We supply the firms that build paint lines, and two of them keep asking for a spray-painting robot they can fit into their own booths. I'd like you to design it: a six-axis arm on a floor base, delivered with its gun, for about 200 a year. They bring the control cabinet, the paint and the air. It stands in solvent vapour (zone 1, so IEC 60079 applies), with overspray landing on it all day.

It has to carry 7 kg at the tool flange, with the load's centre up to 150 mm off the last axis. It should reach 2,200 mm from the turning axis to the wrist, turn 120° each way, and bend the wrist 100° each way. Speeds are 100°/s on the three big axes, 360°/s on the next two and 450°/s on the last. It should come back to a point within 1 mm either way, and nothing may sag when the power goes. Their booths already have four M20 anchors on a 670 mm square, 200 V three-phase with 7.7 kW for us, air at 6 bar and paint at 4 bar. Guns fit an ISO 9409-1-50-4-M6 flange. Their lifting gear takes 650 kg. Anything that wears in the wrist's drive must be replaceable with the arm standing in the booth.

I'm aiming at €24,000 to build one, without the cabinet. We're a machine shop with a jobbing foundry down the road. I won't pay for any tool over €10,000 for a single part, and there are two fitters for the whole line.

The designer's answer:

## What 7 kg at 2.2 m asks of the joints

Off the last axis the load asks 7 × 9.81 × 0.15 = 10.3 N m. I estimate 25 kg for wrist and payload, and 55 kg for the forearm with its drives and elbow housing. With a 900 mm lower arm of 26 kg held level, the shoulder carries (80 × 0.9 + 26 × 0.45) × 9.81 = 820 N m. The forearm's own moment about the elbow is about 480 N m.

## Who carries the elbow's 480 N m

| Question | Chosen | Rejected, and why |
|---|---|---|
| Elbow drive | Motor in the turret, with crank and parallel link | Motor at the elbow: reducer, motor and brake weigh 40 kg, which adds 350 N m. The shoulder then holds all 1,300 N m as well, 1,650 in total, against a reducer rated at 1,568 |
| Shoulder and elbow motors | Across the turret, with toothed belts | In line with the reducers: motor, brake and encoder (262 mm) would end 520 mm from the middle. The covers end at 335 |
| Wrist motors | In the elbow housing, with three nested tubes | At the wrist: 13.7 kg × 9.81 × 1.23 = 165 N m more, and live cables across turning joints |
| Vapour | Ordinary servos in rooms kept above booth pressure | Flameproof motors: six certified casings, with brakes and encoders to match, work against the cost aim |

With the elbow motor at rest, the link keeps the forearm's angle to the floor while the shoulder swings.

## Crank and link

The crank's radius is 300 mm and its angle to the lower arm runs from 35° to 145°. At the elbow drive's 3,000 N m peak the link carries 10 kN when square, and 3,000 / (0.3 × sin 35°) = 17.4 kN at either end. Two 6006 bearings in each eye bear 16.6 kN static, so the amplifier cuts the peak to 2,850 N m near the ends. That still takes all 16.6 kN and leaves nothing for an uneven share, so the eyes need larger bearings or a lower peak. A 250 mm crank would raise the force to 21 kN.

## A waist that cables pass through

A crossed roller bearing, 210 × 380 × 40, carries the turret. With shoulder and elbow drives both at their peaks, and an estimated 180 kg hung 0.4 m ahead, the tilting moment is 3,900 + 3,000 + 180 × 9.81 × 0.4 = 7,600 N m, or 2 × 7.6 / 0.297 = 51 kN on the rollers, against 281 kN static. With the arm over a corner, one anchor sees 7,600 / 0.95 = 8 kN.

A 30:1 gearbox turns a 24-tooth pinion round a fixed 96-tooth gear, 120:1 in all, which leaves the centre free for a 100 mm cable tube. Gear and pinion as cut have 0.08 mm of backlash together. At full reach that is 0.08 × 2,453 / 144 = 1.4 mm, so an eccentric bush under the gearbox closes the mesh at assembly.

## Torque and speed, axis by axis

| Axis | To hold, N m | Rated / peak, N m | Motor × ratio, N m | Brake at joint, N m | Motor, rpm |
|---|---|---|---|---|---|
| Waist | no weight | 1,000 / 1,600 | 9.5 × 120 = 1,140 | fitted | 2,000 |
| Shoulder | 820 | 1,500 / 3,900 | 12 × 145 = 1,740 | 2,320 | 2,417 |
| Elbow, at crank | 480 | 900 / 3,000 | 9.5 × 145 = 1,378 | 2,320 | 2,417 |
| Roll | 32 (54 at its tube) | 44 / 130 | 1.27 × 50 = 64 | 75 | 3,000 |
| Bend | 20 (27 at its tube) | 38 / 98 | 64 | 75 | 3,000 |
| Twist | 10 | 14 / 30 | 64 | 75 | 3,750 |

The wrist's holding loads are estimates. The outer tubes carry more than their own axis needs because the mitre gears pass the inner axes' torque on to them. A strain wave gear of 50:1 can be turned backward by these loads, so the wrist motors have brakes too.

## A wrist driven by three tubes

Tubes of 60, 34 and 26 mm run one inside another and end in splines, so the wrist pushes on and pulls off. The outer tube rolls the wrist body. The middle one bends a drum beside the body through one mitre pair, and the inner one turns the flange through two more. The drum stands 130 mm to the side, which costs 7 × 9.81 × 0.13 = 9 N m of roll torque but lets it swing past square. The mitre gears are bought.

## Pieces and how they are made

| Pieces | Material | Process, and what it asks |
|---|---|---|
| Base | cast iron | Sand casting: it doesn't move, so its weight costs no torque |
| Deck, turret, covers, lower arm, crank, elbow housing and cover, wrist body and drum | aluminium A356 | Sand casting: 1.2° draft, 3 mm stock on most milled faces |
| Lids, access plates, hatch | aluminium 5052 | Laser, some drilled in jigs |
| Motor and drive plates | aluminium 6061 | Laser, with milled or bored seats |
| Link, forearm | aluminium 6061 | Welded from section and milled ends; seats cut after welding |
| Waist gears, wrist shafts | 42CrMo4; stainless 303 at the tool | Turned; gears and splines hobbed, seats ground |
| Drive tubes | S355, with 42CrMo4 sleeves | Sawn, welded, straightened |
| Gaskets | NBR | Laser |

At 200 a year, sand patterns should stay within the tooling limit, which dies for castings this size wouldn't. The forearm's eight-sided section needs one extrusion die. Its cut corners leave room for the flange screws.

Reducers, motors, brakes, encoders, belts, bearings, seals, buffers, valves and gun are bought.

## Air, leads and paint

Purge air enters the base through a regulator and a 3 mm valve, at 200 l/min. One hose takes it to the elbow housing, where it splits to the forearm's far end and the rear cover. It flows back through conduit and turret to one outlet with a flow switch. Fifteen minutes at a proven 150 l/min is 2,250 l, or 5.6 changes of 400 l, before the motors get power.

All plugs lie inside the purge. The leads make a free loop in the base, which takes up the waist's turn, and rise through the cable tube. Paint and air hoses run outside the arm to a valve block near the wrist.

## Two fitters and a standing arm

Waist drive, lower arm with crank, wrist drives and wrist are each built on the bench. Deck and turret go on the base first. The lower arm then hangs between the cheeks while both reducers are pushed in from outside. The elbow housing, link, wrist drives, forearm and wrist follow.

The wrist drives are one cartridge on two rails. It draws out at the rear while arm and wrist stay on. Pins through the cheeks hold lower arm and crank while a main belt is off.

## Check against the brief

- Payload 7 kg at 150 mm: to be tested. Twist holds 10.3 N m against 14 rated, but roll needs 54 N m at its tube against 64 from the motor before friction. A strain wave gear loses a fifth or more, which leaves 51 at most for lifting, too little to do so steadily; holding is easier, as friction then helps. Roll needs a stronger motor, unless its mean torque over a cycle proves lower.
- Reach 2,200 mm: met, 2,453 at shoulder height with the linkage at its 35° limit.
- Waist 120° each way: met, 135°.
- Bend 100° each way: met at the joint, 120°. Bent square, the gun bar can meet the forearm at some twist angles, which the cabinet must bar.
- Speeds: met for each axis moving alone; the main motors need 2,417 rpm at most, of 3,000. When the wrist's axes move together, the inner tubes' motors must add the outer tubes' turns, and their limit of 4,500 rpm can hold the wrist back: roll and bend together can ask 6,000. The buyers must say whether they need that; if so, these drives must change. Shoulder, elbow and twist run above their motors' rated speeds, so torque there is to be tested.
- Return within 1 mm: to be tested. The twist's spline alone gives about 0.3 mm at the nozzle, its two mitre pairs 0.5, and the waist gearbox's 3 arcmin another 0.5 at full reach.
- No sag: the brakes hold every axis that carries weight, by calculation. They take about 50 ms to close, and the drop in that time is to be tested. With the motors dead some drop is certain, so the cabinet's amplifiers must hold the arm on their stored charge until the brakes have closed, and its contactor may short the motors only then.
- Zone 1 and overspray: to be tested, and certified for the zone. I estimate 49 mbar of back pressure, and the relief valves open at 60.
- Anchors, tool flange: met, with 22 mm holes on a 670 mm square, and four M6 on a 50 mm circle round a 31.5 mm recess.
- Supply: to be tested. The motors' ratings add up to 2.5 + 2 + 2 + 3 × 0.4 = 7.7 kW at their shafts, and losses come on top, so 7.7 kW is enough only while they don't all work at full power. The cabinet must cap the total draw at 7.7 kW, which costs some acceleration. The purge runs from the 6 bar air; air and paint have their own passages in the valve block.
- Mass 650 kg: met by estimate. My budget was 506 kg, but the links add up to 575, and that is the mass I state.
- Wrist drive replaceable in the booth: met, but the roll and bend belts need about 1.3 m free behind the elbow housing, which the buyers have yet to confirm.
- €24,000, €10,000 a tool, two fitters: not costed. Quotes and assembly hours have to be added up before release: 200 a year leaves about two fitter-days an arm. Sand castings, ordinary servos under purge and stock mitre gears serve the price.

Other trade-offs: the gun's hoses loop outside the wrist, so roll and twist stay within a quarter turn while spraying; whether that is enough for their parts is a question to the buyers. The waist's stop is missed: its buffers absorb 600 J, and the arm alone brings an estimated 577. A motor that still pushes adds 1,600 × 0.032 / 0.264 = 194 J while they give, which makes 771 J. At 6.3 J a millimetre, buffers of this width would have to be about 135 mm long instead of 95, and the deck's groove takes no more than about 125 between the pinion's boss and the rim. Groove and stop have to be laid out anew once the arm's inertia is worked out, and will take some of the 15° beyond the brief's 120°. By the same sum, stops of shoulder and elbow are missed too. At the shoulder's front buffer the motor alone brings 3,900 × 0.021 / 0.168 = 488 J against 400. The 25 kg at the wrist bring 58 J at 100°/s, so the crank's buffer on the cheek meets 3,000 × 0.021 / 0.168 + 58 = 433 J against 400, and the elbow's two in the arm's fork at least 2,850 × 0.0133 / 0.168 + 58 = 284 J against 250. Length alone doesn't cure the shoulder's: for each millimetre of buffer its motor adds 7.7 J, and the rubber takes 6.3. These buffers must be wider or strike farther out. Crank and link run in the open and rely on an interlocked booth door, which has to be asked for. For teaching with that door open, the cabinet needs a three-position enabling switch, intrinsically safe because it is held in the vapour, and a limit of 250 mm/s. The foundry sets risers or chills at the heavy places in the castings.

## Axes that may outrun their buffers

The model that follows still has all these buffers, the link's 6006 bearings and the roll's 400 W motor. No arm ships until the stops of waist, shoulder and elbow, the link's bearings or peak, and the roll's motor are settled, and its cabinet has the stored charge and the teaching switch; the power cap can be set in the first booth.

design.py (build123d, millimetres) builds the pieces and their assembly, and ends with product, the parts list, where each made piece names the folder of its shop programs. Its other words: bodies: what moves as one, the first standing still; joins: how the copies of a body hold; joints: a tree, each at 0 in the pose drawn; stops: copies that meet at the end of a range; loops: pins that close a linkage; couples: gears, screws, belts and cables; cables: drawn only; order: each copy with the way it comes from, and how far; show: about six seconds of the product at work; stands: false if it is held, hung or bolted down; mounted: what a wall, door or bench holds; yearly: how many are made in a year; spec: the ratings, loads, sizes and flows of such a product; drives: what moves each axis; tools: tool points with their payload. Part 1 of 6:

FILE: design.py
"""P-100 six-axis paint robot with a parallel link, an offset wrist and a spray gun."""
import math
from collections import defaultdict, namedtuple
from contextlib import contextmanager
from functools import cache, partial

from build123d import *


# ---- Axes ----
SHOULDER_X, SHOULDER_Z = -400, 915
ARM_LENGTH, CRANK_RADIUS = 900, 300
FOREARM_RISE, FOREARM_LENGTH = 172, 1230
WRIST_OFFSET, FLANGE_REACH = 130, 120
ARM_LEAN, FOREARM_DIP, BEND_ANGLE = 20, 6.5, 171
WAIST_RANGE, SHOULDER_RANGE = (-135, 135), (-80 - ARM_LEAN, 50 - ARM_LEAN)
LINKAGE_OPEN, CRANK_RANGE = (35, 145), (-42, 88)  # from crank to lower arm; the crank's own swing
ELBOW_RANGE = tuple(90 + ARM_LEAN - angle for angle in LINKAGE_OPEN[::-1])
OVERRUN = 1  # degrees from the end of a range to its buffer

# ---- Shop practice ----
DRAFT, STOCK, END_STOCK, LEAD_IN = 1.2, 3, 5, 0.5  # END_STOCK: on a milled face that the parting crosses
SLIP, PILOT_PLAY, MID_PLAY, WIDE_PLAY = 0.01, 0.04, 0.1, 0.2  # off a ground seat under a keyed hub; off a spigot; at a milled seat over 125; at one over 200
SEAT_GRIP, CUP_GRIP = 0.01, 0.06  # at a bearing's ring, which a shoulder locates, or a key; round a taper bearing's cup
DOWEL_SLIDE = 3  # of two fits that locate a piece, the second is a slot: so much longer than it is wide, along the line to the first
GASKET, GASKET_SET, SHIM = 2, 1.7, 0.5  # as cut, and squeezed; shims are picked from 0.3 to 0.8 on the bench
# Every screw goes in with medium-strength thread locker, which also seals the holes that open into a purged room.
# Faces that meet metal to metal round a purged or greased room take a film of liquid sealant.
PITCH = {3: 0.5, 4: 0.7, 5: 0.8, 6: 1, 8: 1.25, 10: 1.5, 12: 1.75, 16: 2}
CLEAR = {3: 3.4, 4: 4.5, 5: 5.5, 6: 6.6, 8: 9, 10: 11, 12: 13.5, 16: 17.5}
GLAND_THREAD, VENT_THREAD, PORT_THREAD = (25, 1.5), (20, 1.5), (13.157, 1.337)  # M25 x 1.5, M20 x 1.5, G1/4
GREASE_THREAD, LEAD_GLAND_THREAD, LOCK_THREAD = (10, 1), (12, 1.5), (18, 1.5)  # M10 x 1, M12 x 1.5, M18 x 1.5
TOOLING_HOLE, TOOLING_SINK, DRILL_POINT = 8, (15, 5), 118  # fitted screws through reamed holes locate and hold a casting in its fixture; under a face that is milled, their heads are sunk
BUFFER_D, BUFFER_LENGTH, BUFFER_STUD = 63, {"Waist": 95, "Long": 63, "Short": 40}, (12, 16)  # they give a third of their length

# ---- Base ----
BASE_WIDTH, BASE_CORNER, BASE_HEIGHT, BASE_WALL, BASE_ROOF = 704, 106, 360, 8, 10
FOOT_WIDTH, FOOT_HEIGHT, FOOT_RECESS = 740, 25, 17
POST_WIDTH, POST_DEPTH, POST_FACE, POST_HEIGHT = 152, 28, 430, 380  # the raised corner faces
ANCHOR_AT, ANCHOR_HOLE, JACK_AT = 335, 22, (350, 290)
WINDOW, WINDOW_Z, WINDOW_FRAME = (340, 210), 200, 12
PANEL, PANEL_THICK, PANEL_SCREWS = (390, 260), 8, (366, 236)
FLOOR_HOLE, LID_D, LID_PCD, LID_THICK = 290, 340, 316, 5
PAD_D, PAD_UNDER, TRACK_D, TUBE_WAY = 278, 335, (590, 650), 130
PAD_RING, ROOF_RIB, POST_HOLLOW = (12, 265), (10, 44), 13  # the ring under the pad: wall, underside; the ribs from it: width, depth at the walls
REGULATOR_AT, RATING_AT, OUTLET_AT, VALVE_GLAND_AT = (-205, 45), (85, 107), (125, -60), (-85, 60)  # on the near wall
DOOR_PLUG_AT, HANDLE_AT, HANDLE = (10, 92), (158, 62), (64, 10, 28)  # on the access plate; the handle: centres, bar, height
DOOR_RIB, DOOR_RIB_X, DOOR_RIB_SCREWS = (240, 16, 8), -160, 180  # the upright strip along its far edge
HARNESS_CLAMP, HARNESS_D, HARNESS_SCREWS, HARNESS_X = (30, 71, 58), 42, 52, 195  # DIN 3015-1, size 5

# ---- Electrics: every plug lies inside the purge, and the Ex ia parts keep to the connector plate's near end, 50 from all other terminals ----
Gland = namedtuple("Gland", "at thread across height cable")
GLANDS = {"Power": Gland((50, 0), (32, 1.5), 36, 31, 20), "Signal": Gland((96, 10), (20, 1.5), 24, 24, 10), "Brake": Gland((0, -6), (16, 1.5), 18, 21, 8), "Safe": Gland((-80, -80), (16, 1.5), 18, 21, 7)}
Strip = namedtuple("Strip", "width height screws gap plugs pegs", defaults=((),))  # one row takes the feed; in the other, each lead that leaves has a coded plug of so many poles at such a pitch
MAIN_AXES, WRIST_AXES, STRIP_FOOT = ("waist", "shoulder", "elbow"), ("bend", "roll", "twist"), 12
STRIPS = {"Power strip": Strip(44, 24, 190, 2, {**dict.fromkeys(MAIN_AXES, (4, 10.16)), "wrist": (10, 5.08), "earth": (3, 10.16)}),
          "Terminal strip": Strip(28, 18, 80, 2, {**dict.fromkeys(MAIN_AXES, (5, 3.81)), "wrist": (9, 3.81)}),
          "Safe strip": Strip(28, 18, 32, 6, dict.fromkeys(("valve", "flow", "switch"), (2, 5.08))),
          "Wrist power strip": Strip(28, 18, 50, 2, dict.fromkeys(WRIST_AXES, (4, 5.08))), "Wrist coder strip": Strip(28, 18, 38, 2, dict.fromkeys(WRIST_AXES, (6, 3.81))),
          "Wrist brake strip": Strip(20, 18, 20, 2, dict.fromkeys(WRIST_AXES, (2, 3.81)), [(5, -5), (-5, -5)])}
STRIP_PEG = (3, 4)  # diameter, length: the pegs locate a strip, and let it sit one way round only
PANEL_STRIPS = {"Power strip": Pos(55, 70), "Terminal strip": Pos(145, -40) * Rot(0, 0, -90), "Safe strip": Pos(-135, -72)}
BATTERY_AT, BATTERY_SCREWS, SWITCH_AT, PANEL_EARTH_AT = Pos(-135, 30) * Rot(0, 0, 90), 122, (-80, -18), (158, 30)
BOARD, BOARD_CORNER, BOARD_SCREWS, BOARD_THICK, BOARD_AT, BOARD_GAP = (120, 60), 3, (110, 50), 1.6, (50, -68), 8

# ---- Waist ----
SLEW_BORE, SLEW_OD, SLEW_WIDTH, SLEW_PITCH, SLEW_PCD, SLEW_Z = 210, 380, 40, 297.3, (240, 350), 362
SLEW_TOP = SLEW_Z + SLEW_WIDTH
WAIST_MODULE, WAIST_TEETH, PINION_TEETH, WAIST_BACKLASH, GEARBOX_RATIO = 3, 96, 24, 0.04, 30
PINION_X, GEAR_TURN = WAIST_MODULE * (WAIST_TEETH + PINION_TEETH) / 2, 180 / WAIST_TEETH
GEARBOX_PILOT, GEARBOX_LENGTH, GEARBOX_SHAFT, PINION_WAY, PINION_BOSS = 130, 150, 40, 86, 102
BUSH_D, BUSH_THICK, BUSH_SEAT, BUSH_OFFSET = 142, 8, 8.5, 0.3  # an eccentric round the gearbox's pilot: turning it sets the pinion's backlash
BUSH_NOTCH, BUSH_PEG = (60, 86, 135), (12, 4)  # the notch in the deck that bares its rim: diameter, radius, angle; the holes in that rim for a peg and a set screw: count, thread
CABLE_TUBE_D, CABLE_TUBE_WALL, CABLE_TUBE_Z, TUBE_FLANGE_D, TUBE_FLANGE_PCD, TUBE_FLANGE_THICK = 100, 2, (320, 470), 150, 130, 5
LANES, LANE_R, DISC_THICK, DISC_SET, AIR_WAY = 13, 34, 5, 4.2, 40
LEADS = {0: 4, 1: 9, 2: 7, 2.5: 3, 3: 4, 3.5: 4, 4: 6, 4.5: 3, 5: 4, 6: 5, 6.5: 3, 7: 6, 8: 11, 9: 11, 10: 11, 11: 6, 11.5: 3, 12: 8}  # by lane, what the rubber disc grips on top of the tube: thirteen leads, the purge hose, and a battery lead beside each coder's
DISC_SLIT = 1  # a lead's plug passes the air way, and the lead is then pressed through a slit into its lane
WAIST_STOP_R, WAIST_STOP_Z, STOP_BLOCK, DOG_ANGLE, DOG_UNDER = 264, 396, (236, 292, 428), 15, 380  # the block: radii and top; each flank of the dog stands square to its buffer
WAIST_PIN, SLEW_GREASE, GEAR_GREASE = (10, 315), (165, -34), (144, -42)  # the zero pin: diameter, radius; the grease ways: radius, angle

# ---- Deck and turret ----
DECK_D, DECK_Z, DECK_PLATE, DECK_HOLLOW, SEAL_SEAT = 650, (366, 466), 20, (430, 604), (610, 12)
DECK_TOP = DECK_Z[1]
GEAR_ROOM, SEAT_DEPTH, DECK_RIB_UNDER = (314, 440), 12, 432
SKIRT_PLUG = (-135, 388)  # angle and height
CHEEK = [(SHOULDER_X, SHOULDER_Z, 190), (-325, DECK_TOP + 50, 50), (245, DECK_TOP + 40, 40), (245, 1037, 40)]  # x, z, radius
CHEEK_IN, CHEEK_OUT, CHEEK_WEB, CHEEK_RIM = 140, 215, 10, 22
CHEEK_RIB = [(-485, 747, 7), (-345, 535, 7)]  # on the inner face, along the front edge
BOX_NOSE, BOX_TOP, BOX_REAR, BOX_WALL, BOX_FLOOR = 640, (-40, 1074), 283, 8, 40
TURRET_TOOLING = [(-230, 580), (110, 560), (-112, 900)]
FLOOR_OPENING, SERVICE_WINDOW = (-225, 272, 224), (160, 255, 540, 1030)
HATCH_X, HATCH, HATCH_FRAME, HATCH_Z, HATCH_THICK = 145, (240, 224), 24, 1094, 8
COVER_FACE, COVER_WALL, COVER_FLANGE, COVER_SCREW_COUNT = 335, 5, 8, 24
COVER_TOP = [(SHOULDER_X, SHOULDER_Z, 124), (-285, 545, 40), (200, 540, 35), (190, 983, 35)]  # the flat face
COVER_VENT = (-83, 556)
COVER_SPOT_FACE = (11, 1.5)  # under each screw's head
BRIDGE_ALONG, BRIDGE_Y, BRIDGE_SPAN = 58, 178, 100  # the hose bridge on the far cheek

# ---- Shoulder and elbow drives ----
REDUCER_SEAT, REDUCER_BODY, REDUCER_FLANGE, REDUCER_PCD, REDUCER_RATIO = 165, 240, (280, 25), 260, 145
HUB_FACE, HUB_PILOT, HUB_PCD = 112, (100, 9), 150
MOTOR_FLANGE, MOTOR_PCD, MOTOR_PILOT, MOTOR_SHAFT, MOTOR_LENGTH = (145, 15), 165, 130, (32, 80), {"large": 190, "medium": 160}
MOTOR_PAD, MOTOR_WINDOW, MOTOR_PLATE_THICK, MOTOR_PLATE_SCREWS = 222, 172, 15, (130, 197)
BELT_EASE, BELT_TAKE_UP = 12, 4  # how far a motor slides toward its reducer to take the belt, and away to tighten it
MAIN_BELT = dict(pitch=8, teeth=32, centres=432, width=30, land=0.686, back=1.55, root=2.57, tip=0.8, deep=3.54)  # HTD 8M
GROOVE_FLARE = 7  # each flank of an HTD groove, between the radii of its root and its tip
BELT_ANGLE, MAIN_BELT_Y = {1: 0, -1: -27}, 278  # by side: 1 is the far one
BRAKE_D, BRAKE_LENGTH, BRAKE_PCD, CODER_D, CODER_LENGTH, CODER_PCD = 128, 48.4, 112, 54, 24, 44
LUG_WIDTH, LUG_LENGTH, STRIKE_R, STRIKE_Y = 60, 200, 168, 80  # the lugs on arm and crank, and where they meet their buffers
ARM_EAR, CRANK_LUGS, NARROW_LUG = 106, (90, 170), -42  # their angles from arm and crank; the y at which the second ends
HORN, BROW_AT, BROW_WALL = (74, 46, 60), 335, 26  # a buffer's seat on a cheek: width, its y, depth; how far up the arm the rear buffer strikes, and the wall under that
CROTCH_BUFFER_Y, WEB_STRIKE, CROTCH_WALL = -10, 160, 22  # the elbow's two buffers sit in the arm's fork
LOCK_PIN, LOCK_R = 16, 156  # a pin through a cheek holds arm or crank at its zero, and while its belt is off
HUB_DOWEL, HUB_DOWEL_ANGLE = (12, 30), 30  # it stands in the reducer's output, and clocks arm or crank by a radial slot

# ---- Lower arm, crank and link ----
ARM_OUTLINE = [(8, 0, 82), (-2, ARM_LENGTH, 66)]
ARM_HALF, ARM_WALL, ARM_PARTING, ARM_HUB_R, ARM_LEG, ARM_LEG_TOP, ARM_SLOT, ARM_ARCH = 80, 7, 55, 102, 26, 210, -46, 114
CORE_SLOT, CORE_PLATE, CORE_SCREWS, CORE_PLATES = (120, 26), (170, 46, 3), 148, [(-18, -1, 480), (0, 1, 360), (0, 1, 620)]
HOSE_BOSS_Z, CLIP_Z, CLIP_Y, CONDUIT_D = 760, 645, 58, 26
GUIDE, GUIDE_FOOT, GUIDE_BORE, GUIDE_SCREWS = (34, 42, 46), (68, 5), (30, 25), 52  # the bore: diameter, height
SUPPORT_BEARING = (65, 100, 18)
CRANK_HUB_R, CRANK_ROOT_R, EYE_R, TONGUE, JOURNAL_SEAT = 100, 88, 46, 40, 50
CRANK_PANEL, CRANK_PANEL_SINK = [(-95, 38, 10), (-222, 14, 10), (-222, -34, 10), (-95, -52, 10)], 5  # on the near side
PIN_D, EYE_BEARING, EYE_PLAY = 25, (30, 55, 13), 0.2
LINK_SECTION, LINK_WALL, FORK_WIDTH, FORK_GAP, FORK_SPIGOT = (80, 60), 4, 70, 44, 20
FORKS = {"long": (38, 245, 260), "short": (33, 68, 85)}  # end radius, slot, length

# ---- Elbow ----
HOUSING_FRONT, HOUSING_REAR, HOUSING_FLOOR, HOUSING_TOP, HOUSING_HALF, HOUSING_WALL = -345, 125, 82, 338, 110, 7
HOUSING_BROW, HOUSING_END_WALL, HOUSING_MOUTH = (-222, 246), 20, (186, 228)
EAR_R, EAR_IN, ELBOW_SEAT, ELBOW_BEARING, ELBOW_CUP_Y = 56, 84, 50, (40, 68, 19), 52
ELBOW_HEAD, ELBOW_HEAD_PCD, ELBOW_SHAFT_END, SLEEVE_FLOOR = (80, 8), 66, 97, 104
REAR_FACE, REAR_BEVEL, REAR_WALL, REAR_SCREW_SEAT = 192, (30, 36), 5, 165
HOUSING_GLAND = (-150, 58)
HOUSING_TOOLING, LUG_TOOLING = [(-54, 64), (40, 64)], (-262, 68)
RAIL, RAIL_Y, RAIL_TOP = (-135, 10), 70, 98.5  # the wrist drives slide in on two rails: their front end and width
PLATE_SCREWS_Z, PLATE_DOWEL, PURGE_WAY = (130, 286), (8, 20), (9, 52)  # the drives' own screws and dowels; the purge hose's hole, and how far it lies under the forearm's axis
TEE_X, TEE_SCREWS, BRANCH_Y, BRANCH_Z = -207, 22, 24, 108  # the purge hose's tee, and where its rear branch passes the twist's plate
SIDE_WINDOW = [(60, 290, 12), (-205, 290, 12), (-295, 228, 12), (-295, 150, 12), (60, 150, 12)]  # in the far wall, for the wrist drives' plugs and belts
SIDE_FRAME, SIDE_FACE, SIDE_FRAME_THICK, SIDE_LID_THICK, SIDE_SCREW_COUNT = 18, 112, 16, 4, 12

# ---- Wrist drives ----
Wave = namedtuple("Wave", "flange thick pcd screw body depth face length bore shaft out out_pcd hub hub_pcd hub_screw")
WAVES = {32: Wave(147, 11, 132, 5, 115, 32.5, 25, 65.5, 36, 44, 97, 72, 54, 45, 4), 25: Wave(115, 9, 102, 4, 90, 27.5, 21, 55.5, 29, 35, 76, 57, 42, 35.5, 3)}
WAVE_RATIO, STAGE_PITCH, DRIVE_PLATE, DRIVE_PLATE_THICK, TIE_AT = 50, 115, (182, -72, 148), 12, (156, 110)
STAGES = {"twist": (0, 25, 70), "bend": (1, 25, 110), "roll": (2, 32, 70)}  # place from the rear, reducer size, motor's angle
WRIST_BELT = dict(pitch=5, teeth=36, centres=110, width=9, land=0.57, back=1.1, root=1.56, tip=0.5, deep=2.16)  # HTD 5M
SMALL_FLANGE, SMALL_PCD, SMALL_PILOT, SMALL_SHAFT, SMALL_LENGTH, SMALL_PLATE, SMALL_SLOTS = (60, 8), 70, 50, (14, 40), 74, 6, 82
SMALL_BODY_CORNER, SMALL_BRAKE_LENGTH, SMALL_BRAKE_DISC = 16, 30, (42, 6, 10)  # the brake lies between motor and encoder; its disc: diameter, and its faces behind the motor
MOTOR_WAY, BRAKE_STRIP_AT = 60, Pos(-80, 86) * Rot(0, 0, 90)  # the encoder of the motor behind reaches through each plate; the brakes' strip is on the roll's plate, in the side window
SPACER_D, SPACER_LENGTH, PLATE_SPACER_D, PLATE_SPIGOT = 16, STAGE_PITCH - DRIVE_PLATE_THICK, 20, (14, 5)  # the spigots line up the three reducers
HUB_THICK, HUB_SPIGOT, HUB_GRIP, TUBE_PLAY = 8, 3, 28, 0.05
Tube = namedtuple("Tube", "d wall shoulder teeth start end")  # the shoulder on its hub; its spline's teeth, and their ends from the wrist's centre
TUBES = {"roll": Tube(60, 3, 20, 58, 178, 208), "bend": Tube(34, 2.5, 4, 31, 132, 158), "twist": Tube(26, 3, 4, 18, 178, 200)}  # the splines engage in this order
SPLINE_MODULE, SPLINE_ANGLE, SPLINE_BACKLASH = 0.8, 25, 0.01  # side-fitting involute splines: each shaft is hobbed to its sleeve, and the teeth take molybdenum paste
SPLINE_LEAD, SPLINE_NECK = 3, 15  # the cones on shaft and sleeve that lead them together; the neck before the teeth, where the hob runs out
SLEEVE_FLARE, SLEEVE_SKIRT, SLEEVE_SPIGOT, SLEEVE_BEVEL = 2.5, 10, 6, 2  # the skirt keeps the weld's heat from the teeth; the weld fills the bevel and is dressed flush

# ---- Forearm and wrist ----
FOREARM_AF, FOREARM_FLAT, FOREARM_WALL = 130, 76, 5
FLANGE_SIDE, FLANGE_THICK, FLANGE_SCREWS, FLANGE_BORE, FLANGE_SPIGOT = 146, 20, 122, 83, (6, 10)
FLANGE_GUIDE = (64, 7)  # the bore that leads the roll tube in, and where it begins
BLOCK_FRONT, BLOCK_REAR = 100, 152
WRIST_BEARING, WRIST_SEAL, TOOL_BEARING, TOOL_SEAL = (60, 90, 13), (70, 90, 10), (40, 65, 10), (60, 80, 8)
BODY_Y, BODY_R, NECK_D, NECK_FACE, NECK_BORE, NECK_PCD = (-66, 70), (68, 90), 108, 85, 80, 94
DRUM_Y, DRUM_R, NOSE_D, NOSE_FACE, DRUM_RECESS, SPINDLE_PCD, SPINDLE_PILOT = (-58, 54), 90, 104, 100, (132, -42), 56, 44
CAP_D, CAP_THICK, CAP_PILOT, CAP_PCD, BEND_RETAINER_PCD, TOOL_RETAINER_PCD = 134, 8, 100, 118, 108, 92
WRIST_NUT, TOOL_NUT = (80, 11), (58, 9)  # KM12 and KM8
Mitre = namedtuple("Mitre", "module teeth face bore hub back key")
FLAT_KEY, KEY_CORNER, MITRE_BACKLASH = (8, 5, 14), 1.6, 0.01  # DIN 6885-3 B, two to a gear, which leave a rim of 1.3 tooth depths; off each tooth
LARGE_MITRE, SMALL_MITRE = Mitre(2, 38, 12, 42, 56, 47, FLAT_KEY), Mitre(2, 20, 8, 14, 26, 31, (5, 5, 14))
QUILL_BEARING, TAIL_BEARING, SHAFT_BEARING = (35, 55, 10), (30, 47, 9), (17, 30, 7)  # 6907, 6906 and 6903
BEND_SEAL, TWIST_SEAL = (30, 42, 7), (17, 28, 7)  # DIN 3760, between the three shafts: they keep the gears' grease out of the drive tubes
ROLL_PIN, BEND_NOTCH, TWIST_PIN = (6, 121), 6, (5, 46)  # a pin or key across each joint of the wrist finds its zero, the pose as drawn
TOOL_FLANGE, TOOL_PCD, TOOL_RECESS, TOOL_DOWEL = 63, 50, (31.5, 6), 6  # ISO 9409-1-50-4-M6
BAR_LENGTH, BAR_THICK, BAR_END_R, GUN_FOOT_X, GUN_X = 215, 20, 22, 160, 232
TIES_X, TIE_BAND = (104, 140), (4.8, 1.2)  # on the gun bar
CLAMP_X, CLAMP_BOLTS, CLAMP_THICK, VALVE_X = -920, (46, 150), 10, -1005
DATA_PLATE, DATA_SCREWS, DATA_X = (64, 50, 2), (52, 38), -986  # on the forearm's near flat

X, Y, Z, ORIGIN = Vector(1, 0, 0), Vector(0, 1, 0), Vector(0, 0, 1), Vector(0, 0, 0)
CUT, SLOPE = Mode.SUBTRACT, math.tan(math.radians(DRAFT))


# ======== Drawing aids ========
def spot(at, way, across=None):
    """A place whose z points along way."""
    way = Vector(way)
    return Location(Plane(Vector(at), x_dir=Vector(across) if across else (X if abs(way.X) < 1e-9 else Y), z_dir=way))


def point(place, x=0, y=0, z=0):
    return (place * Pos(x, y, z)).position


def heading(place, x=0, y=0, z=1):
    return point(place, x, y, z) - place.position


def polar(radius, angle):
    return radius * math.cos(math.radians(angle)), radius * math.sin(math.radians(angle))


def circle_of(count, pcd, z=0, start=0, place=Location()):
    return [point(place, *polar(pcd / 2, start + 360 * k / count), z) for k in range(count)]


def corners_of(size, z=0, place=Location()):
    return [point(place, i * size[0] / 2, j * size[1] / 2, z) for i, j in ((1, 1), (-1, 1), (-1, -1), (1, -1))]


def outward(a, b):
    """The normal of the tangent from circle a to circle b, going round anticlockwise."""
    angle = math.atan2(b[1] - a[1], b[0] - a[0]) - math.acos((a[2] - b[2]) / math.dist(a[:2], b[:2]))
    return Vector(math.cos(angle), math.sin(angle))


def hull(circles, inset=0):
    """The face inside a band drawn round circles (x, y, radius), listed anticlockwise."""
    edges = []
    for before, this, after in zip(circles[-1:] + circles[:-1], circles, circles[1:] + circles[:1]):
        centre, radius, a, b = Vector(this[:2]), this[2] - inset, outward(before, this), outward(this, after)
        half = (math.degrees(math.atan2(b.Y, b.X) - math.atan2(a.Y, a.X)) % 360) / 2
        edges.append(Edge.make_three_point_arc(centre + a * radius, centre + a.rotate(Axis.Z, half) * radius, centre + b * radius))
        edges.append(Edge.make_line(centre + b * radius, Vector(after[:2]) + b * (after[2] - inset)))
    return Face(Wire(edges))


def rounded(width, height, radius, x=0, y=0):
    return [(x + i * (width / 2 - radius), y + j * (height / 2 - radius), radius) for i, j in ((1, 1), (-1, 1), (-1, -1), (1, -1))]


def oblong(length, width, x=0, y=0):
    return [(x + i * (length - width) / 2, y, width / 2) for i in (1, -1)]


def outline(points):
    return Face(Wire.make_polygon([Vector(p) for p in points]))


def disc(d, x=0, y=0):
    return Face(Wire.make_circle(d / 2, Plane((x, y, 0))))


def sector(inner, outer, half):
    """A piece of a ring that reaches half an angle to each side of +x."""
    (a, b, c), (d, e, g) = ([Vector(polar(r, s * half * k)) for k in (-1, 0, 1)] for r, s in ((outer, 1), (inner, -1)))
    return Face(Wire([Edge.make_three_point_arc(a, b, c), Edge.make_line(c, d), Edge.make_three_point_arc(d, e, g), Edge.make_line(g, a)]))


def octagon(across, corner):
    a, b = across / 2, across / 2 - corner
    return [(a, -b), (a, b), (b, a), (-b, a), (-a, b), (-a, -b), (-b, -a), (b, -a)]


def lift(face, z0, z1, draft=0, mode=Mode.ADD, place=Location()):
    """Extrudes a face of the XY plane from z0 to z1; with draft it narrows on the way."""
    face = face.moved(place * Pos(0, 0, z0))
    extrude(face if face.normal_at().dot(heading(place)) * (z1 - z0) > 0 else -face, abs(z1 - z0), taper=draft, mode=mode)


def slab(face, y0, y1, draft=0, mode=Mode.ADD):
    """The same for a face drawn as seen from the side (x, z), from y0 to y1."""
    lift(face, -y0, -y1, draft, mode, Location(Plane.XZ))


def rod(d, z0, z1, mode=Mode.ADD, place=Location()):
    lift(disc(d), z0, z1, 0, mode, place)


def spin(points, mode=Mode.ADD, place=Location()):
    """Revolves a half section (radius, z) about the place's z."""
    revolve(outline([point(place, r, 0, z) for r, z in points]), Axis(place.position, heading(place)), mode=mode)


def seat(d, mouth, floor, place=Location()):
    """A machined bore with a lead-in at its mouth."""
    s = math.copysign(1, floor - mouth)
    spin([(0, mouth - s), (d / 2 + LEAD_IN, mouth - s), (d / 2 + LEAD_IN, mouth), (d / 2, mouth + s * LEAD_IN), (d / 2, floor), (0, floor)], CUT, place)


def beyond(axis, level, side):
    """Machines away all that lies past a plane."""
    split(bisect_by=Plane(axis * level, z_dir=axis * side), keep=Keep.BOTTOM)


def round_corners(builder, radius, where):
    """Fillets the edges of a casting whose middles meet a test."""
    fillet([e for e in builder.edges() if where(e @ 0.5)], radius)


def drafted_end(axis, level, side, pull):
    """Trims a casting's end that stands across the parting: it peaks at level, and falls away with draft along the pull."""
    for way in (1, -1):
        split(bisect_by=Plane(axis * level, z_dir=axis * side + pull * way * SLOPE), keep=Keep.BOTTOM)


Holes = namedtuple("Holes", "points way d depth through pitch reamed sink pointed", defaults=(False,))  # a pointed sink ends in its drill's cone


def drilled(points, way, d, depth, through=True, sink=None):
    """Holes from points along way; sink is a counterbore's diameter and depth."""
    return Holes([Vector(p) for p in points], Vector(way), d, depth, through, None, False, sink)


def tapped(points, way, size, depth, through=False):
    d, pitch = size if isinstance(size, tuple) else (size, PITCH[size])
    return Holes([Vector(p) for p in points], Vector(way), d, depth, through, pitch, False, None)


def reamed(points, way, d, depth, through=False):
    return Holes([Vector(p) for p in points], Vector(way), d, depth, through, None, True, None)


def port(place, thread, depth, through=True):
    """A tapped hole into the face on which a place stands."""
    return tapped([place.position], -heading(place), thread, depth, through)


def first_drill(holes):
    """Diameter and depth of the drill that goes ahead of a tap or reamer."""
    if holes.pitch:
        d = holes.d - holes.pitch
        return round(d + 0.01, 1) if d < 13 else round(2 * d) / 2, holes.depth + (0 if holes.through else 3 * holes.pitch)
    if holes.reamed:
        return round(holes.d - (0.2 if holes.d < 13 else 0.5), 1), holes.depth + (0 if holes.through else 0.5)
    return holes.d, holes.depth


def drill(*groups):
    cutters = []
    for holes in groups:
        sizes = {(holes.d, holes.depth + holes.through), holes.sink} | (set() if holes.through else {first_drill(holes)})
        cutters += [Solid.make_cylinder(d / 2, depth + 1, Plane(p - holes.way, z_dir=holes.way)) for d, depth in sizes - {None} for p in holes.points]
        if holes.pointed:
            r, depth = holes.sink[0] / 2, holes.sink[1]
            cutters += [Solid.make_cone(r, 0, r / math.tan(math.radians(DRILL_POINT / 2)), Plane(p + holes.way * depth, z_dir=holes.way)) for p in holes.points]
    add(cutters, mode=CUT)


Slot = namedtuple("Slot", "circles floor depth")


def dowel_slot(at, way, toward, d, depth):
    """A slot as wide as its dowel, from a point along way; it points toward the fit that locates the piece."""
    return Slot(oblong(d + DOWEL_SLIDE, d), spot(at + way * depth, -way, toward - at), depth)


def cut_slot(slot):
    lift(hull(slot.circles), 0, slot.depth + 1, 0, CUT, slot.floor)


def threads_of(*groups, male=False):
    return [{"male": male, "d": h.d, "pitch": h.pitch, "from": p, "to": p + h.way * h.depth} for h in groups if h.pitch for p in h.points]


Turned = namedtuple("Turned", "outer inner grooves recesses thread cones mouths", defaults=((), (), (), None, {}, {}))  # cones and mouths: at a z, the length and fall of a long lead-in


def steps(start, *runs):
    """Diameters along z: each run is (diameter, where it ends)."""
    return [(d, a, b) for (d, b), a in zip(runs, [start, *(b for _, b in runs)])]


def contour(piece, inside):
    """One side of a turned piece from its low end up, as (radius, z), with every outer edge chamfered."""
    runs, sign, points = (piece.inner if inside else piece.outer), (1 if inside else -1), []
    for k, (d, z0, z1) in enumerate(runs):
        for z, way, other, end in ((z0, 1, k - 1, 0), (z1, -1, k + 1, -1)):
            wall = piece.outer[end][0] - (piece.inner[end][0] if piece.inner else 0)
            drop = sign * (runs[other][0] - d) if 0 <= other < len(runs) else wall
            edge = min(LEAD_IN, math.floor(drop * 10 / 6) / 10, math.floor((z1 - z0) * 10 / 3) / 10) if d else 0
            length, fall = (piece.mouths if inside else piece.cones).get(z, (edge, edge))
            points += [(d / 2 + sign * fall, z), (d / 2, z + way * length)][::way] if drop > 0 and fall >= 0.2 else [(d / 2, z)]
    return points


def turn(piece):
    """Revolves a turned piece and sinks its grooves (outside) and recesses (inside)."""
    bore = contour(piece, True) if piece.inner else [(0, piece.outer[0][1]), (0, piece.outer[-1][2])]
    spin(contour(piece, False) + bore[::-1])
    for d, z0, z1 in piece.grooves:
        spin([(d / 2, z0), (d, z0), (d, z1), (d / 2, z1)], CUT)
    for d, z0, z1 in piece.recesses:
        rod(d, z0, z1, CUT)


KeySeat, KEYWAY_RADIUS = namedtuple("KeySeat", "key shaft at side", defaults=(1,)), 0.25
KEY_SUNK = {(5, 5): 2.8, (6, 6): 3.5, (8, 5): 3.1, (10, 8): 5, (12, 8): 5}  # DIN 6885 keys, by width and height


def key_place(seat_):
    """The floor of a key's slot, on the shaft's +x or -x side."""
    return spot((seat_.side * (seat_.shaft / 2 - KEY_SUNK[seat_.key[:2]]), 0, seat_.at), X * seat_.side, Z)


def key_slot(seat_):
    """A flat key's slot runs out through the shaft's end."""
    width, _, length = seat_.key
    return rounded(length + 2 * KEY_CORNER + 2, width - SEAT_GRIP, KEY_CORNER, -1) if seat_.key == FLAT_KEY else oblong(length, width - SEAT_GRIP)


def key_slots(*seats):
    for s in seats:
        lift(hull(key_slot(s)), 0, s.key[1], 0, CUT, key_place(s))


def keyway(bore, key, z0, z1):
    """The keyway of a hub, on its +x side; flat keys have one on each side, with round corners."""
    top = keyway_top(bore, key)
    lift(hull(rounded(2 * top, key[0], KEYWAY_RADIUS)) if key == FLAT_KEY else outline(corners_of((top, key[0]), 0, Pos(top / 2, 0))), z0, z1, 0, CUT)


def keyway_top(bore, key):
    return bore / 2 - KEY_SUNK[key[:2]] + key[1] + 0.3


def involute(radius, pitch_radius, angle=20):
    """The angle by which a flank at radius lies behind its pitch point."""
    pressure = math.radians(angle)
    here = math.acos(min(1, pitch_radius * math.cos(pressure) / radius))
    return math.tan(here) - here - math.tan(pressure) + pressure


def spur_gap(module, teeth, backlash):
    """The face of one hobbed tooth gap, centred on +x."""
    r = module * teeth / 2
    radii = [r + module * k for k in (-1.25, -1.15, -1, -0.8, -0.5, 0, 0.5, 1, 1.2)]
    ease = [k * module * (1 + 8 / teeth) for k in (0.28, 0.08, 0.015)] + [0] * 6  # the root's fillet
    flank = [Vector(polar(p, math.degrees(math.pi / 2 / teeth + backlash / 2 / r + involute(p, r) - e / p))) for p, e in zip(radii, ease)]
    other = [Vector(p.X, -p.Y) for p in flank]
    return Face(Wire([Edge.make_line(other[0], flank[0]), Edge.make_spline(flank), Edge.make_line(flank[-1], other[-1]), Edge.make_spline(other[::-1])]))


def cut_teeth(gap, teeth, z0, z1):
    extrude([gap.moved(Location((0, 0, z0), (0, 0, 360 * k / teeth))) for k in range(teeth)], z1 - z0, dir=Z, mode=CUT)


# ======== The links' frames ========
ARM = Location((SHOULDER_X, 0, SHOULDER_Z), (0, ARM_LEAN, 0))
CRANK = Pos(SHOULDER_X, 0, SHOULDER_Z)
LINK = Location((SHOULDER_X - CRANK_RADIUS, 0, SHOULDER_Z), (0, ARM_LEAN, 0))
FOREARM = Location(point(ARM, 0, 0, ARM_LENGTH), (0, -FOREARM_DIP, 0))
WRIST = FOREARM * Pos(-FOREARM_LENGTH, 0, FOREARM_RISE)
DRUM = WRIST * Location((0, WRIST_OFFSET, 0), (0, BEND_ANGLE, 0))
TOOL = DRUM * Pos(0, 0, FLANGE_REACH)
ALONG_Y, AGAINST_Y, ALONG_X = spot(ORIGIN, Y), spot(ORIGIN, -Y), spot(ORIGIN, X)
SIDEWAYS = {1: ALONG_Y, -1: AGAINST_Y}


def base_wall(angle):
    """The middle of one of the base's leaning walls: x to the right, y up, z out."""
    return Rot(0, 0, angle) * Pos(BASE_WIDTH / 2 - (WINDOW_Z - FOOT_HEIGHT) * SLOPE, 0, WINDOW_Z) * Rot(0, -DRAFT, 0) * spot(ORIGIN, X, Y)


def flank(a, b, along, y, parting):
    """A place on the drafted flank of a slab, between its circles a and b: x along the flank, z out of it."""
    n = outward(a, b)
    out, run, side = Vector(n.X, 0, n.Y), Vector(-n.Y, 0, n.X), math.copysign(1, y - parting)
    return spot(Vector(a[0], y, a[1]) + out * (a[2] - abs(y - parting) * SLOPE) + run * along, (out + Y * side * SLOPE).normalized(), run)


def lug_face(angle, y, parting):
    """Where a buffer meets the leading flank of a lug that points along angle: z out of the flank."""
    run, out = (Vector(x, 0, z) for x, z in (polar(1, angle), polar(1, angle + 90)))
    return spot(run * STRIKE_R + Y * y + out * (LUG_WIDTH / 2 - abs(y - parting) * SLOPE), (out + Y * math.copysign(SLOPE, y - parting)).normalized(), run)


def buffer_seat(face, size):
    """The seat of the buffer whose tip touches a face."""
    return face * Pos(0, 0, BUFFER_LENGTH[size]) * Rot(180, 0, 0)


def lug_outline(angle):
    return hull(rounded(LUG_LENGTH - 60, LUG_WIDTH, 10, LUG_LENGTH / 2 + 30)).moved(Rot(0, 0, angle))


def drive_side(side):
    """A main reducer's seat: z outward, x toward its motor."""
    x, z = polar(1, BELT_ANGLE[side])
    return spot((SHOULDER_X, side * REDUCER_SEAT, SHOULDER_Z), Y * side, (x, 0, z))


def motor_pad(side):
    return drive_side(side) * Pos(MAIN_BELT["centres"], 0, CHEEK_OUT - REDUCER_SEAT)


def stage_plate(name):
    """The front face of a wrist drive's plate, in the forearm's frame: z toward the wrist."""
    return spot((HOUSING_REAR - STAGES[name][0] * STAGE_PITCH, 0, FOREARM_RISE), -X, -Y)


FRONT_WALL, NEAR_WALL, REAR_WALL_AT = base_wall(180), base_wall(-90), base_wall(0)
BRIDGE = flank(CHEEK[3], CHEEK[0], math.dist(CHEEK[3][:2], CHEEK[0][:2]) - 20 - BRIDGE_ALONG, BRIDGE_Y, CHEEK_IN)
CLIP = flank(ARM_OUTLINE[1], ARM_OUTLINE[0], ARM_LENGTH - CLIP_Z, CLIP_Y, ARM_PARTING)
EAR_ANGLE, LUG_ANGLES, CRANK_WEB = 90 + ARM_EAR, [180 + angle for angle in CRANK_LUGS], [(0, 0, CRANK_ROOT_R), (-CRANK_RADIUS, 0, EYE_R)]
LOCK_ANGLES = {1: EAR_ANGLE - ARM_LEAN, -1: LUG_ANGLES[0]}
BROW_FACE = flank(*ARM_OUTLINE, BROW_AT, 0, ARM_PARTING)
HORNS = {1: buffer_seat(ARM * Rot(0, SHOULDER_RANGE[0] - OVERRUN, 0) * lug_face(EAR_ANGLE, STRIKE_Y, ARM_PARTING), "Long"),
         -1: buffer_seat(CRANK * Rot(0, CRANK_RANGE[0] - OVERRUN, 0) * lug_face(LUG_ANGLES[0], -STRIKE_Y, 0), "Long")}
BROW = buffer_seat(ARM * Rot(0, SHOULDER_RANGE[1] + OVERRUN, 0) * BROW_FACE, "Long")
CROTCH = [buffer_seat(Rot(0, angle - ARM_LEAN, 0) * spot(face.position, heading(face) - Y * heading(face).Y, heading(face, 1, 0, 0)), "Short") for angle, face in (  # in the arm's frame: rear, front
    (ELBOW_RANGE[0] - OVERRUN, lug_face(LUG_ANGLES[1], 0, 0)), (ELBOW_RANGE[1] + OVERRUN, flank(*CRANK_WEB, WEB_STRIKE, 0, 0)))]
CROTCH = [Pos(0, CROTCH_BUFFER_Y, 0) * at for at in CROTCH]
EARTHS = {"base": spot((270, 120, FOOT_HEIGHT), Z, -Y), "deck": Pos(-120, 0, DECK_TOP), "housing": spot((-272, 42, HOUSING_FLOOR + 14), Z, X)}  # x along the wire
LINK_EYE = point(FOREARM.inverse() * LINK, 0, 0, ARM_LENGTH)  # in the forearm's frame


# ======== Base ========
PANEL_POINTS = [Vector(i * PANEL_SCREWS[0] / 2, j * PANEL_SCREWS[1] / 2) for i, j in [(k, j) for k in (-1, -1 / 3, 1 / 3, 1) for j in (-1, 1)] + [(-1, 0), (1, 0)]]
JACK_POINTS = [point(Rot(0, 0, 90 * k), *JACK_AT, FOOT_HEIGHT) for k in range(4)]
STOP_ANGLE = 180 - WAIST_RANGE[1] - OVERRUN - DOG_ANGLE
WAIST_BUFFERS = [Rot(0, 0, s * STOP_ANGLE) * spot((WAIST_STOP_R, -s * BUFFER_LENGTH["Waist"] / 2, WAIST_STOP_Z), Y * s) for s in (1, -1)]
STOP_SCREWS, STOP_DOWELS = ([Vector(*polar(WAIST_STOP_R, angle), SLEW_Z) for angle in angles] for angles in ((-7.5, 0, 7.5), (-15, 15)))
REGULATOR_SCREWS = [(i * 31, -32) for i in (-1, 1)]
RATING_SCREWS = [(i * 44, 0) for i in (-1, 1)]
AIR_PORT = (REGULATOR_AT[0] + 160, REGULATOR_AT[1] - 70)
BASE_SLEW_HOLES = drilled(circle_of(16, SLEW_PCD[0], SLEW_Z), -Z, CLEAR[12], SLEW_Z - PAD_UNDER)
BASE_STOP_HOLES = [tapped(STOP_SCREWS, -Z, 16, SLEW_Z - PAD_UNDER, True), reamed(STOP_DOWELS, -Z, 12, 15)]
BASE_PIN_HOLE = reamed([(WAIST_PIN[1], 0, SLEW_Z)], -Z, WAIST_PIN[0], 14)
BASE_LID_HOLES = tapped(circle_of(8, LID_PCD, FOOT_RECESS), Z, 6, FOOT_HEIGHT - FOOT_RECESS, True)
HARNESS_POINTS = [Vector(HARNESS_X, s * HARNESS_SCREWS / 2, FOOT_HEIGHT) for s in (1, -1)]
BASE_FLOOR_HOLES = tapped([p + Z * (FOOT_RECESS - FOOT_HEIGHT) for p in (*HARNESS_POINTS, EARTHS["base"].position)], Z, 6, FOOT_HEIGHT - FOOT_RECESS, True)
BASE_FOOT_HOLES = [drilled(corners_of((2 * ANCHOR_AT, 2 * ANCHOR_AT), FOOT_HEIGHT), -Z, ANCHOR_HOLE, FOOT_HEIGHT), tapped(JACK_POINTS, -Z, 16, FOOT_HEIGHT, True)]
BASE_WALL_HOLES = [
    *(tapped([point(wall, p.X, p.Y) for p in PANEL_POINTS], -heading(wall), 6, WINDOW_FRAME, True) for wall in (FRONT_WALL, REAR_WALL_AT)),
    tapped([point(NEAR_WALL * Pos(REGULATOR_AT), *p) for p in REGULATOR_SCREWS], -heading(NEAR_WALL), 6, BASE_WALL, True),
    tapped([point(NEAR_WALL * Pos(RATING_AT), *p) for p in RATING_SCREWS], -heading(NEAR_WALL), 4, BASE_WALL, True),
    tapped([point(NEAR_WALL, *AIR_PORT)], -heading(NEAR_WALL), PORT_THREAD, BASE_WALL, True),
    port(NEAR_WALL * Pos(OUTLET_AT), VENT_THREAD, BASE_WALL), port(NEAR_WALL * Pos(VALVE_GLAND_AT), LEAD_GLAND_THREAD, BASE_WALL)]


@cache
def base_body():
    """The outside of the base as it is cast."""
    with BuildPart() as body:
        lift(hull(rounded(FOOT_WIDTH, FOOT_WIDTH, 25)), FOOT_HEIGHT, -STOCK, DRAFT)
        lift(outline(octagon(BASE_WIDTH - 2 * BASE_WALL - 28, BASE_CORNER)), -STOCK, FOOT_RECESS, 5, CUT)
        lift(outline(octagon(BASE_WIDTH, BASE_CORNER)), FOOT_HEIGHT, BASE_HEIGHT, DRAFT)
        for k in range(4):
            lift(outline([(p.X, p.Y) for p in corners_of((POST_DEPTH, POST_WIDTH))]), FOOT_HEIGHT, POST_HEIGHT, DRAFT, place=Rot(0, 0, 45 + 90 * k) * Pos(POST_FACE - POST_DEPTH / 2, 0))
        round_corners(body, 4, lambda p: abs(p.Z - FOOT_HEIGHT) < 0.01 and max(abs(p.X), abs(p.Y)) < BASE_WIDTH / 2 + 10 and p.length < POST_FACE + 20)
        top = SLEW_Z + STOCK
        spin([(TRACK_D[0] / 2 - 1, BASE_HEIGHT), (TRACK_D[1] / 2 + 1, BASE_HEIGHT), (TRACK_D[1] / 2, top), (TRACK_D[0] / 2, top)])
        spin([(0, BASE_HEIGHT), (PAD_D / 2 + 1, BASE_HEIGHT), (PAD_D / 2, top), (SLEW_BORE / 2 + 4, top), (SLEW_BORE / 2 + 3, top + 8), (0, top + 8)])
        lift(sector(STOP_BLOCK[0] + 2, TRACK_D[0] / 2 + 4, STOP_ANGLE - 5), BASE_HEIGHT, top, 10)
    return body.part


@cache
def base_casting():
    under = BASE_HEIGHT - BASE_ROOF
    with BuildPart() as room:
        lift(outline(octagon(BASE_WIDTH - 2 * BASE_WALL, BASE_CORNER - POST_HOLLOW)), FOOT_HEIGHT, under, DRAFT)
        fillet(room.edges(), 6)
        pad, (wall, foot), (width, shallow), reach = PAD_D / 2, PAD_RING, ROOF_RIB, BASE_WIDTH / 2 + 20
        spin([(0, PAD_UNDER), (pad - 6, PAD_UNDER), (pad, PAD_UNDER - 6), (pad, foot), (pad + wall, foot), (pad + wall, under - 10), (pad + wall + 10, under), (0, under)], CUT)
        for k in range(8):  # with that ring, the ribs take the arm's tilting moment from the bearing's pad to the walls
            lift(outline([(pad + 2, foot), (pad + wall + 20, foot), (reach, under - shallow), (reach, under), (pad + 2, under)]), -width / 2, width / 2, 0, CUT, Rot(0, 0, 45 * (k + 0.5)) * Location(Plane.XZ))
        for d, points in ((36, STOP_SCREWS), (24, [*STOP_DOWELS, *BASE_PIN_HOLE.points])):
            for p in points:
                lift(disc(d, p.X, p.Y), PAD_UNDER, under, -15, CUT)
        for wall in (FRONT_WALL, REAR_WALL_AT):
            lift(hull(rounded(*PANEL, 12)), -WINDOW_FRAME, 0, 0, CUT, wall)
            lift(hull(rounded(*WINDOW, 20)), -WINDOW_FRAME - 1, 1, place=wall)
        rod(FLOOR_HOLE, FOOT_RECESS - 1, FOOT_HEIGHT + 1)
        rod(TUBE_WAY, PAD_UNDER - 1, POST_HEIGHT)
    with BuildPart() as casting:
        add(base_body())
        add(room.part, mode=CUT)
    return casting.part


def make_base():
    with BuildPart() as base:
        add(base_casting())
        beyond(Z, 0, -1)
        r, top = (SLEW_BORE - WIDE_PLAY) / 2, SLEW_Z + 8
        spin([(0, top), (r - LEAD_IN, top), (r, top - LEAD_IN), (r, SLEW_Z), (TRACK_D[1] / 2 + 5, SLEW_Z), (TRACK_D[1] / 2 + 5, POST_HEIGHT), (0, POST_HEIGHT)], CUT)
        drill(BASE_SLEW_HOLES, *BASE_STOP_HOLES, BASE_PIN_HOLE, BASE_LID_HOLES, BASE_FLOOR_HOLES, *BASE_FOOT_HOLES, *BASE_WALL_HOLES)
    return base.part


STOP_SINK = 17
STOP_BLOCK_HOLES = [drilled(STOP_SCREWS, Z, CLEAR[16], STOP_BLOCK[2] - SLEW_Z), reamed(STOP_DOWELS[:1], Z, 12, 17)]
STOP_BLOCK_SLOT = dowel_slot(STOP_DOWELS[1], Z, STOP_DOWELS[0], 12, 17)

STOP_BLOCK_SINKS = drilled([p + Z * (STOP_BLOCK[2] - SLEW_Z) for p in STOP_SCREWS], -Z, 26, STOP_SINK, False)


def stud_holes(*seats, wall=0):
    """The holes for buffers' studs: blind, or through a wall."""
    return [port(at, BUFFER_STUD[0], wall or BUFFER_STUD[1] + 3, bool(wall)) for at in seats]


def make_stop_block():
    with BuildPart() as block:
        lift(sector(*STOP_BLOCK[:2], STOP_ANGLE), SLEW_Z, STOP_BLOCK[2])
        for at in WAIST_BUFFERS:
            split(bisect_by=Plane(at), keep=Keep.BOTTOM)
        drill(*STOP_BLOCK_HOLES, STOP_BLOCK_SINKS, *stud_holes(*WAIST_BUFFERS))
        cut_slot(STOP_BLOCK_SLOT)
    return block.part


# ======== Flat pieces: an outline, cut-outs and holes, standing on z = 0 ========
Flat = namedtuple("Flat", "thick edge cutouts holes bores slots", defaults=((), (), (), ()))


def pair(apart, z=0, place=Location()):
    return [point(place, s * apart / 2, 0, z) for s in (1, -1)]


def plug_places(name):
    """The middle and the length of each plug along a strip."""
    strip = STRIPS[name]
    lengths = [poles * pitch for poles, pitch in strip.plugs.values()]
    return {lead: ((sum(lengths[:k]) - sum(lengths[k + 1:]) + strip.gap * (2 * k + 1 - len(lengths))) / 2, lengths[k]) for k, lead in enumerate(strip.plugs)}


def strip_length(name):
    return math.ceil(sum(length + STRIPS[name].gap for _, length in plug_places(name).values()) - STRIPS[name].gap) + 4


def round_holes(points, d):
    return [[(p[0], p[1], d / 2)] for p in map(tuple, points)]


def spaced_round(circles, by, count):
    band = hull(circles, by).outer_wire()
    return [band.position_at(k / count) for k in range(count)]


def cover_screws():
    return spaced_round(CHEEK, CHEEK_RIM / 2, COVER_SCREW_COUNT)


def lane(k):
    return polar(LANE_R, 360 * k / LANES)


def inset(circles, by):
    return [(x, y, r - by) for x, y, r in circles]


def drive_plate(name):
    _, size, angle = STAGES[name]
    wave, turned, rear = WAVES[size], Rot(0, 0, angle), name == "twist"
    motor = turned * Pos(WRIST_BELT["centres"], 0)
    window = [(*tuple(point(motor, x, y))[:2], r) for x, y, r in rounded(SMALL_FLANGE[0] + 6, SMALL_FLANGE[0] + 3, 10)]
    ties = corners_of(TIE_AT, DRIVE_PLATE_THICK)
    holes = [tapped(circle_of(12, wave.pcd, DRIVE_PLATE_THICK, 15, turned), -Z, wave.screw, DRIVE_PLATE_THICK, True),
             tapped([point(motor, 0, s * SMALL_SLOTS / 2, DRIVE_PLATE_THICK) for s in (1, -1)], -Z, 5, DRIVE_PLATE_THICK, True),
             reamed(ties, -Z, PLATE_SPIGOT[0], DRIVE_PLATE_THICK, True)]
    if rear:
        edge = rounded(2 * HOUSING_HALF, REAR_HEIGHT, 8, 0, REAR_MIDDLE - FOREARM_RISE)
        first, second = (Vector(-y, z - FOREARM_RISE, DRIVE_PLATE_THICK) for y, z in PLATE_DOWELS)
        slots = [dowel_slot(second, -Z, first, PLATE_DOWEL[0], DRIVE_PLATE_THICK + 0.5)]
        holes += [reamed([first], -Z, PLATE_DOWEL[0], DRIVE_PLATE_THICK, True),
                  drilled([(y, z - FOREARM_RISE, DRIVE_PLATE_THICK) for y, z in REAR_SCREWS], -Z, CLEAR[6], DRIVE_PLATE_THICK),
                  drilled([(-BRANCH_Y, BRANCH_Z - FOREARM_RISE, DRIVE_PLATE_THICK)], -Z, PURGE_WAY[0], DRIVE_PLATE_THICK),
                  drilled([(y, z - FOREARM_RISE, 0) for y, z in PLATE_SCREWS], Z, CLEAR[6], DRIVE_PLATE_THICK, sink=PLATE_SINK)]
    else:
        edge, slots = rounded(DRIVE_PLATE[0], DRIVE_PLATE[2] - DRIVE_PLATE[1], 12, 0, (DRIVE_PLATE[1] + DRIVE_PLATE[2]) / 2), []
    if name == "roll":
        strip, face = STRIPS["Wrist brake strip"], BRAKE_STRIP_AT * Pos(0, 0, DRIVE_PLATE_THICK)
        holes.append(drilled([*pair(strip.screws, 0, face), *(point(face, *p) for p in strip.pegs)], -Z, CLEAR[3], DRIVE_PLATE_THICK))
    way = [[(*polar(WRIST_BELT["centres"], 180 - angle), MOTOR_WAY / 2)]]
    return Flat(DRIVE_PLATE_THICK, edge, [window, *way], holes, [wave.body], slots)


REAR_SCREWS = [(s * (HOUSING_HALF - 10), z) for s in (1, -1) for z in (104, 208, 312)]
PLATE_SCREWS, PLATE_SINK, PLATE_DOWELS = [(s * (HOUSING_HALF - 10), z) for s in (1, -1) for z in PLATE_SCREWS_Z], (11, 6.5), [(HOUSING_HALF - 9, 169), (9 - HOUSING_HALF, 247)]
HATCH_POINTS = [Vector(i * (HATCH[0] - HATCH_FRAME) / 2, j * (HATCH[1] - HATCH_FRAME) / 2) for i in (-1, 0, 1) for j in (-1, 1)]
BRIDGE_POSTS, BRIDGE_UNIONS = [(s * BRIDGE_SPAN / 2, 0) for s in (1, -1)], [(28 * k, 34) for k in (1, 0, -1)]
SIDE_SCREWS, TUBE_SCREWS = spaced_round(SIDE_WINDOW, -SIDE_FRAME / 2, SIDE_SCREW_COUNT), circle_of(4, TUBE_FLANGE_PCD, 0, 45)
DOOR_RIB_AT = Pos(DOOR_RIB_X, 0, PANEL_THICK) * Rot(0, 0, 90)
DOOR_SCREWS = [*pair(HANDLE[0], 0, Pos(*HANDLE_AT, PANEL_THICK) * Rot(0, 0, 90)), *pair(DOOR_RIB_SCREWS, 0, DOOR_RIB_AT)]  # from behind, into handle and strip
DISC_WAYS = [[(0, 0, AIR_WAY / 2)], *([(*lane(k), d / 2)] for k, d in LEADS.items()), *([(0, 0, DISC_SLIT / 2), (*lane(k), DISC_SLIT / 2)] for k in LEADS)]
REAR_MIDDLE, REAR_HEIGHT, SHOULDER_BORE, NOSE_WAY = (HOUSING_TOP + HOUSING_FLOOR) / 2 - 1, HOUSING_TOP - HOUSING_FLOOR - 2, 82, 60  # the last two: behind the wrist bearings' outer rings
VALVE_SCREWS = [(p.X, p.Y) for p in corners_of((36, 68), 0, Pos(VALVE_X - CLAMP_X, 0))]  # in the block's foot, beside its passages
BELT_JACK_HOLES = tapped([(MOTOR_PAD / 2 - 4, s * MOTOR_PLATE_SCREWS[1] / 2, MOTOR_PLATE_THICK / 2) for s in (1, -1)], -X, 8, (MOTOR_PAD - 8 - MOTOR_PLATE_SCREWS[0]) / 2 - BELT_EASE, True)
PANEL_EDGE, PANEL_HOLES = rounded(*PANEL, 10), round_holes(PANEL_POINTS, CLEAR[6])
LID_HOLES, CLAMP_HOLES = round_holes(circle_of(8, LID_PCD), CLEAR[6]), round_holes(corners_of(CLAMP_BOLTS), CLEAR[10])
FLATS = {
    "Access plate": Flat(PANEL_THICK, PANEL_EDGE, [], [drilled([p + Z * PANEL_THICK for p in PANEL_POINTS], -Z, CLEAR[6], PANEL_THICK), drilled(DOOR_SCREWS, -Z, CLEAR[5], PANEL_THICK),
                                                       port(Pos(*DOOR_PLUG_AT, PANEL_THICK), VENT_THREAD, PANEL_THICK)]),  # a gauge goes in here to check the purge pressure
    "Connector plate": Flat(PANEL_THICK, PANEL_EDGE, [], [
        drilled([p + Z * PANEL_THICK for p in PANEL_POINTS], -Z, CLEAR[6], PANEL_THICK),
        drilled([p for name, at in PANEL_STRIPS.items() for p in pair(STRIPS[name].screws, PANEL_THICK, at)], -Z, CLEAR[3], PANEL_THICK),
        tapped(corners_of(BOARD_SCREWS, PANEL_THICK, Pos(BOARD_AT)), -Z, 3, PANEL_THICK, True),
        tapped(pair(BATTERY_SCREWS, PANEL_THICK, BATTERY_AT), -Z, 4, PANEL_THICK, True),
        tapped([(*SWITCH_AT, PANEL_THICK)], -Z, PORT_THREAD, PANEL_THICK, True),
        tapped([(*PANEL_EARTH_AT, PANEL_THICK)], -Z, 6, PANEL_THICK, True),
        *(port(Pos(*gland.at, PANEL_THICK), gland.thread, PANEL_THICK) for gland in GLANDS.values())]),
    "Panel gasket": Flat(GASKET, PANEL_EDGE, [rounded(*WINDOW, 20), *PANEL_HOLES]),
    "Floor lid": Flat(LID_THICK, [(0, 0, LID_D / 2)], LID_HOLES),
    "Lid gasket": Flat(GASKET, [(0, 0, LID_D / 2)], [[(0, 0, FLOOR_HOLE / 2)], *LID_HOLES]),
    "Rating plate": Flat(2, rounded(104, 26, 3), round_holes(RATING_SCREWS, CLEAR[4])),
    "Data plate": Flat(DATA_PLATE[2], rounded(*DATA_PLATE[:2], 3), round_holes(corners_of(DATA_SCREWS), CLEAR[4])),
    "Door strip": Flat(DOOR_RIB[2], rounded(*DOOR_RIB[:2], 4), [], [tapped(pair(DOOR_RIB_SCREWS, DOOR_RIB[2]), -Z, 5, DOOR_RIB[2], True)]),
    "Tube flange": Flat(TUBE_FLANGE_THICK, [(0, 0, TUBE_FLANGE_D / 2)], [[(0, 0, CABLE_TUBE_D / 2 + 0.2)], *round_holes(TUBE_SCREWS, CLEAR[6])]),
    "Cable disc": Flat(DISC_THICK, [(0, 0, TUBE_FLANGE_D / 2)], [*DISC_WAYS, *round_holes(TUBE_SCREWS, CLEAR[6])]),
    "Disc ring": Flat(TUBE_FLANGE_THICK, [(0, 0, TUBE_FLANGE_D / 2)], [[(0, 0, CABLE_TUBE_D / 2)], *round_holes(TUBE_SCREWS, CLEAR[6])]),
    "Mesh bush": Flat(BUSH_THICK, [(0, BUSH_OFFSET, (BUSH_D - MID_PLAY) / 2)], [],
                      [tapped([p + Z * BUSH_THICK / 2], -p.normalized(), BUSH_PEG[1], (BUSH_D - GEARBOX_PILOT) / 2 + BUSH_OFFSET, True) for p in circle_of(BUSH_PEG[0], BUSH_D + 2 * BUSH_OFFSET, 0, BUSH_NOTCH[2])], [GEARBOX_PILOT]),
    "Pin cap": Flat(6, [(0, 0, 18)], round_holes([(0, 0)], CLEAR[8])),
    "Gear cap": Flat(3, [(0, 0, 9)], round_holes([(0, 0)], CLEAR[4])),
    "Wrist shim": Flat(SHIM, [(0, 0, WRIST_BEARING[1] / 2 - 0.2)], round_holes([(0, 0)], SHOULDER_BORE)),
    "Tool shim": Flat(SHIM, [(0, 0, TOOL_BEARING[1] / 2 - 0.2)], round_holes([(0, 0)], NOSE_WAY)),
    "Side lid": Flat(SIDE_LID_THICK, inset(SIDE_WINDOW, -SIDE_FRAME), round_holes(SIDE_SCREWS, CLEAR[5])),
    "Side gasket": Flat(GASKET, inset(SIDE_WINDOW, -SIDE_FRAME), [SIDE_WINDOW, *round_holes(SIDE_SCREWS, CLEAR[5])]),
    "Elbow gasket": Flat(GASKET, rounded(2 * HOUSING_HALF, REAR_HEIGHT, 10, 0, REAR_MIDDLE), [rounded(2 * HOUSING_HALF - 38, REAR_HEIGHT - 24, 8, 0, REAR_MIDDLE), *round_holes(REAR_SCREWS, CLEAR[6])]),
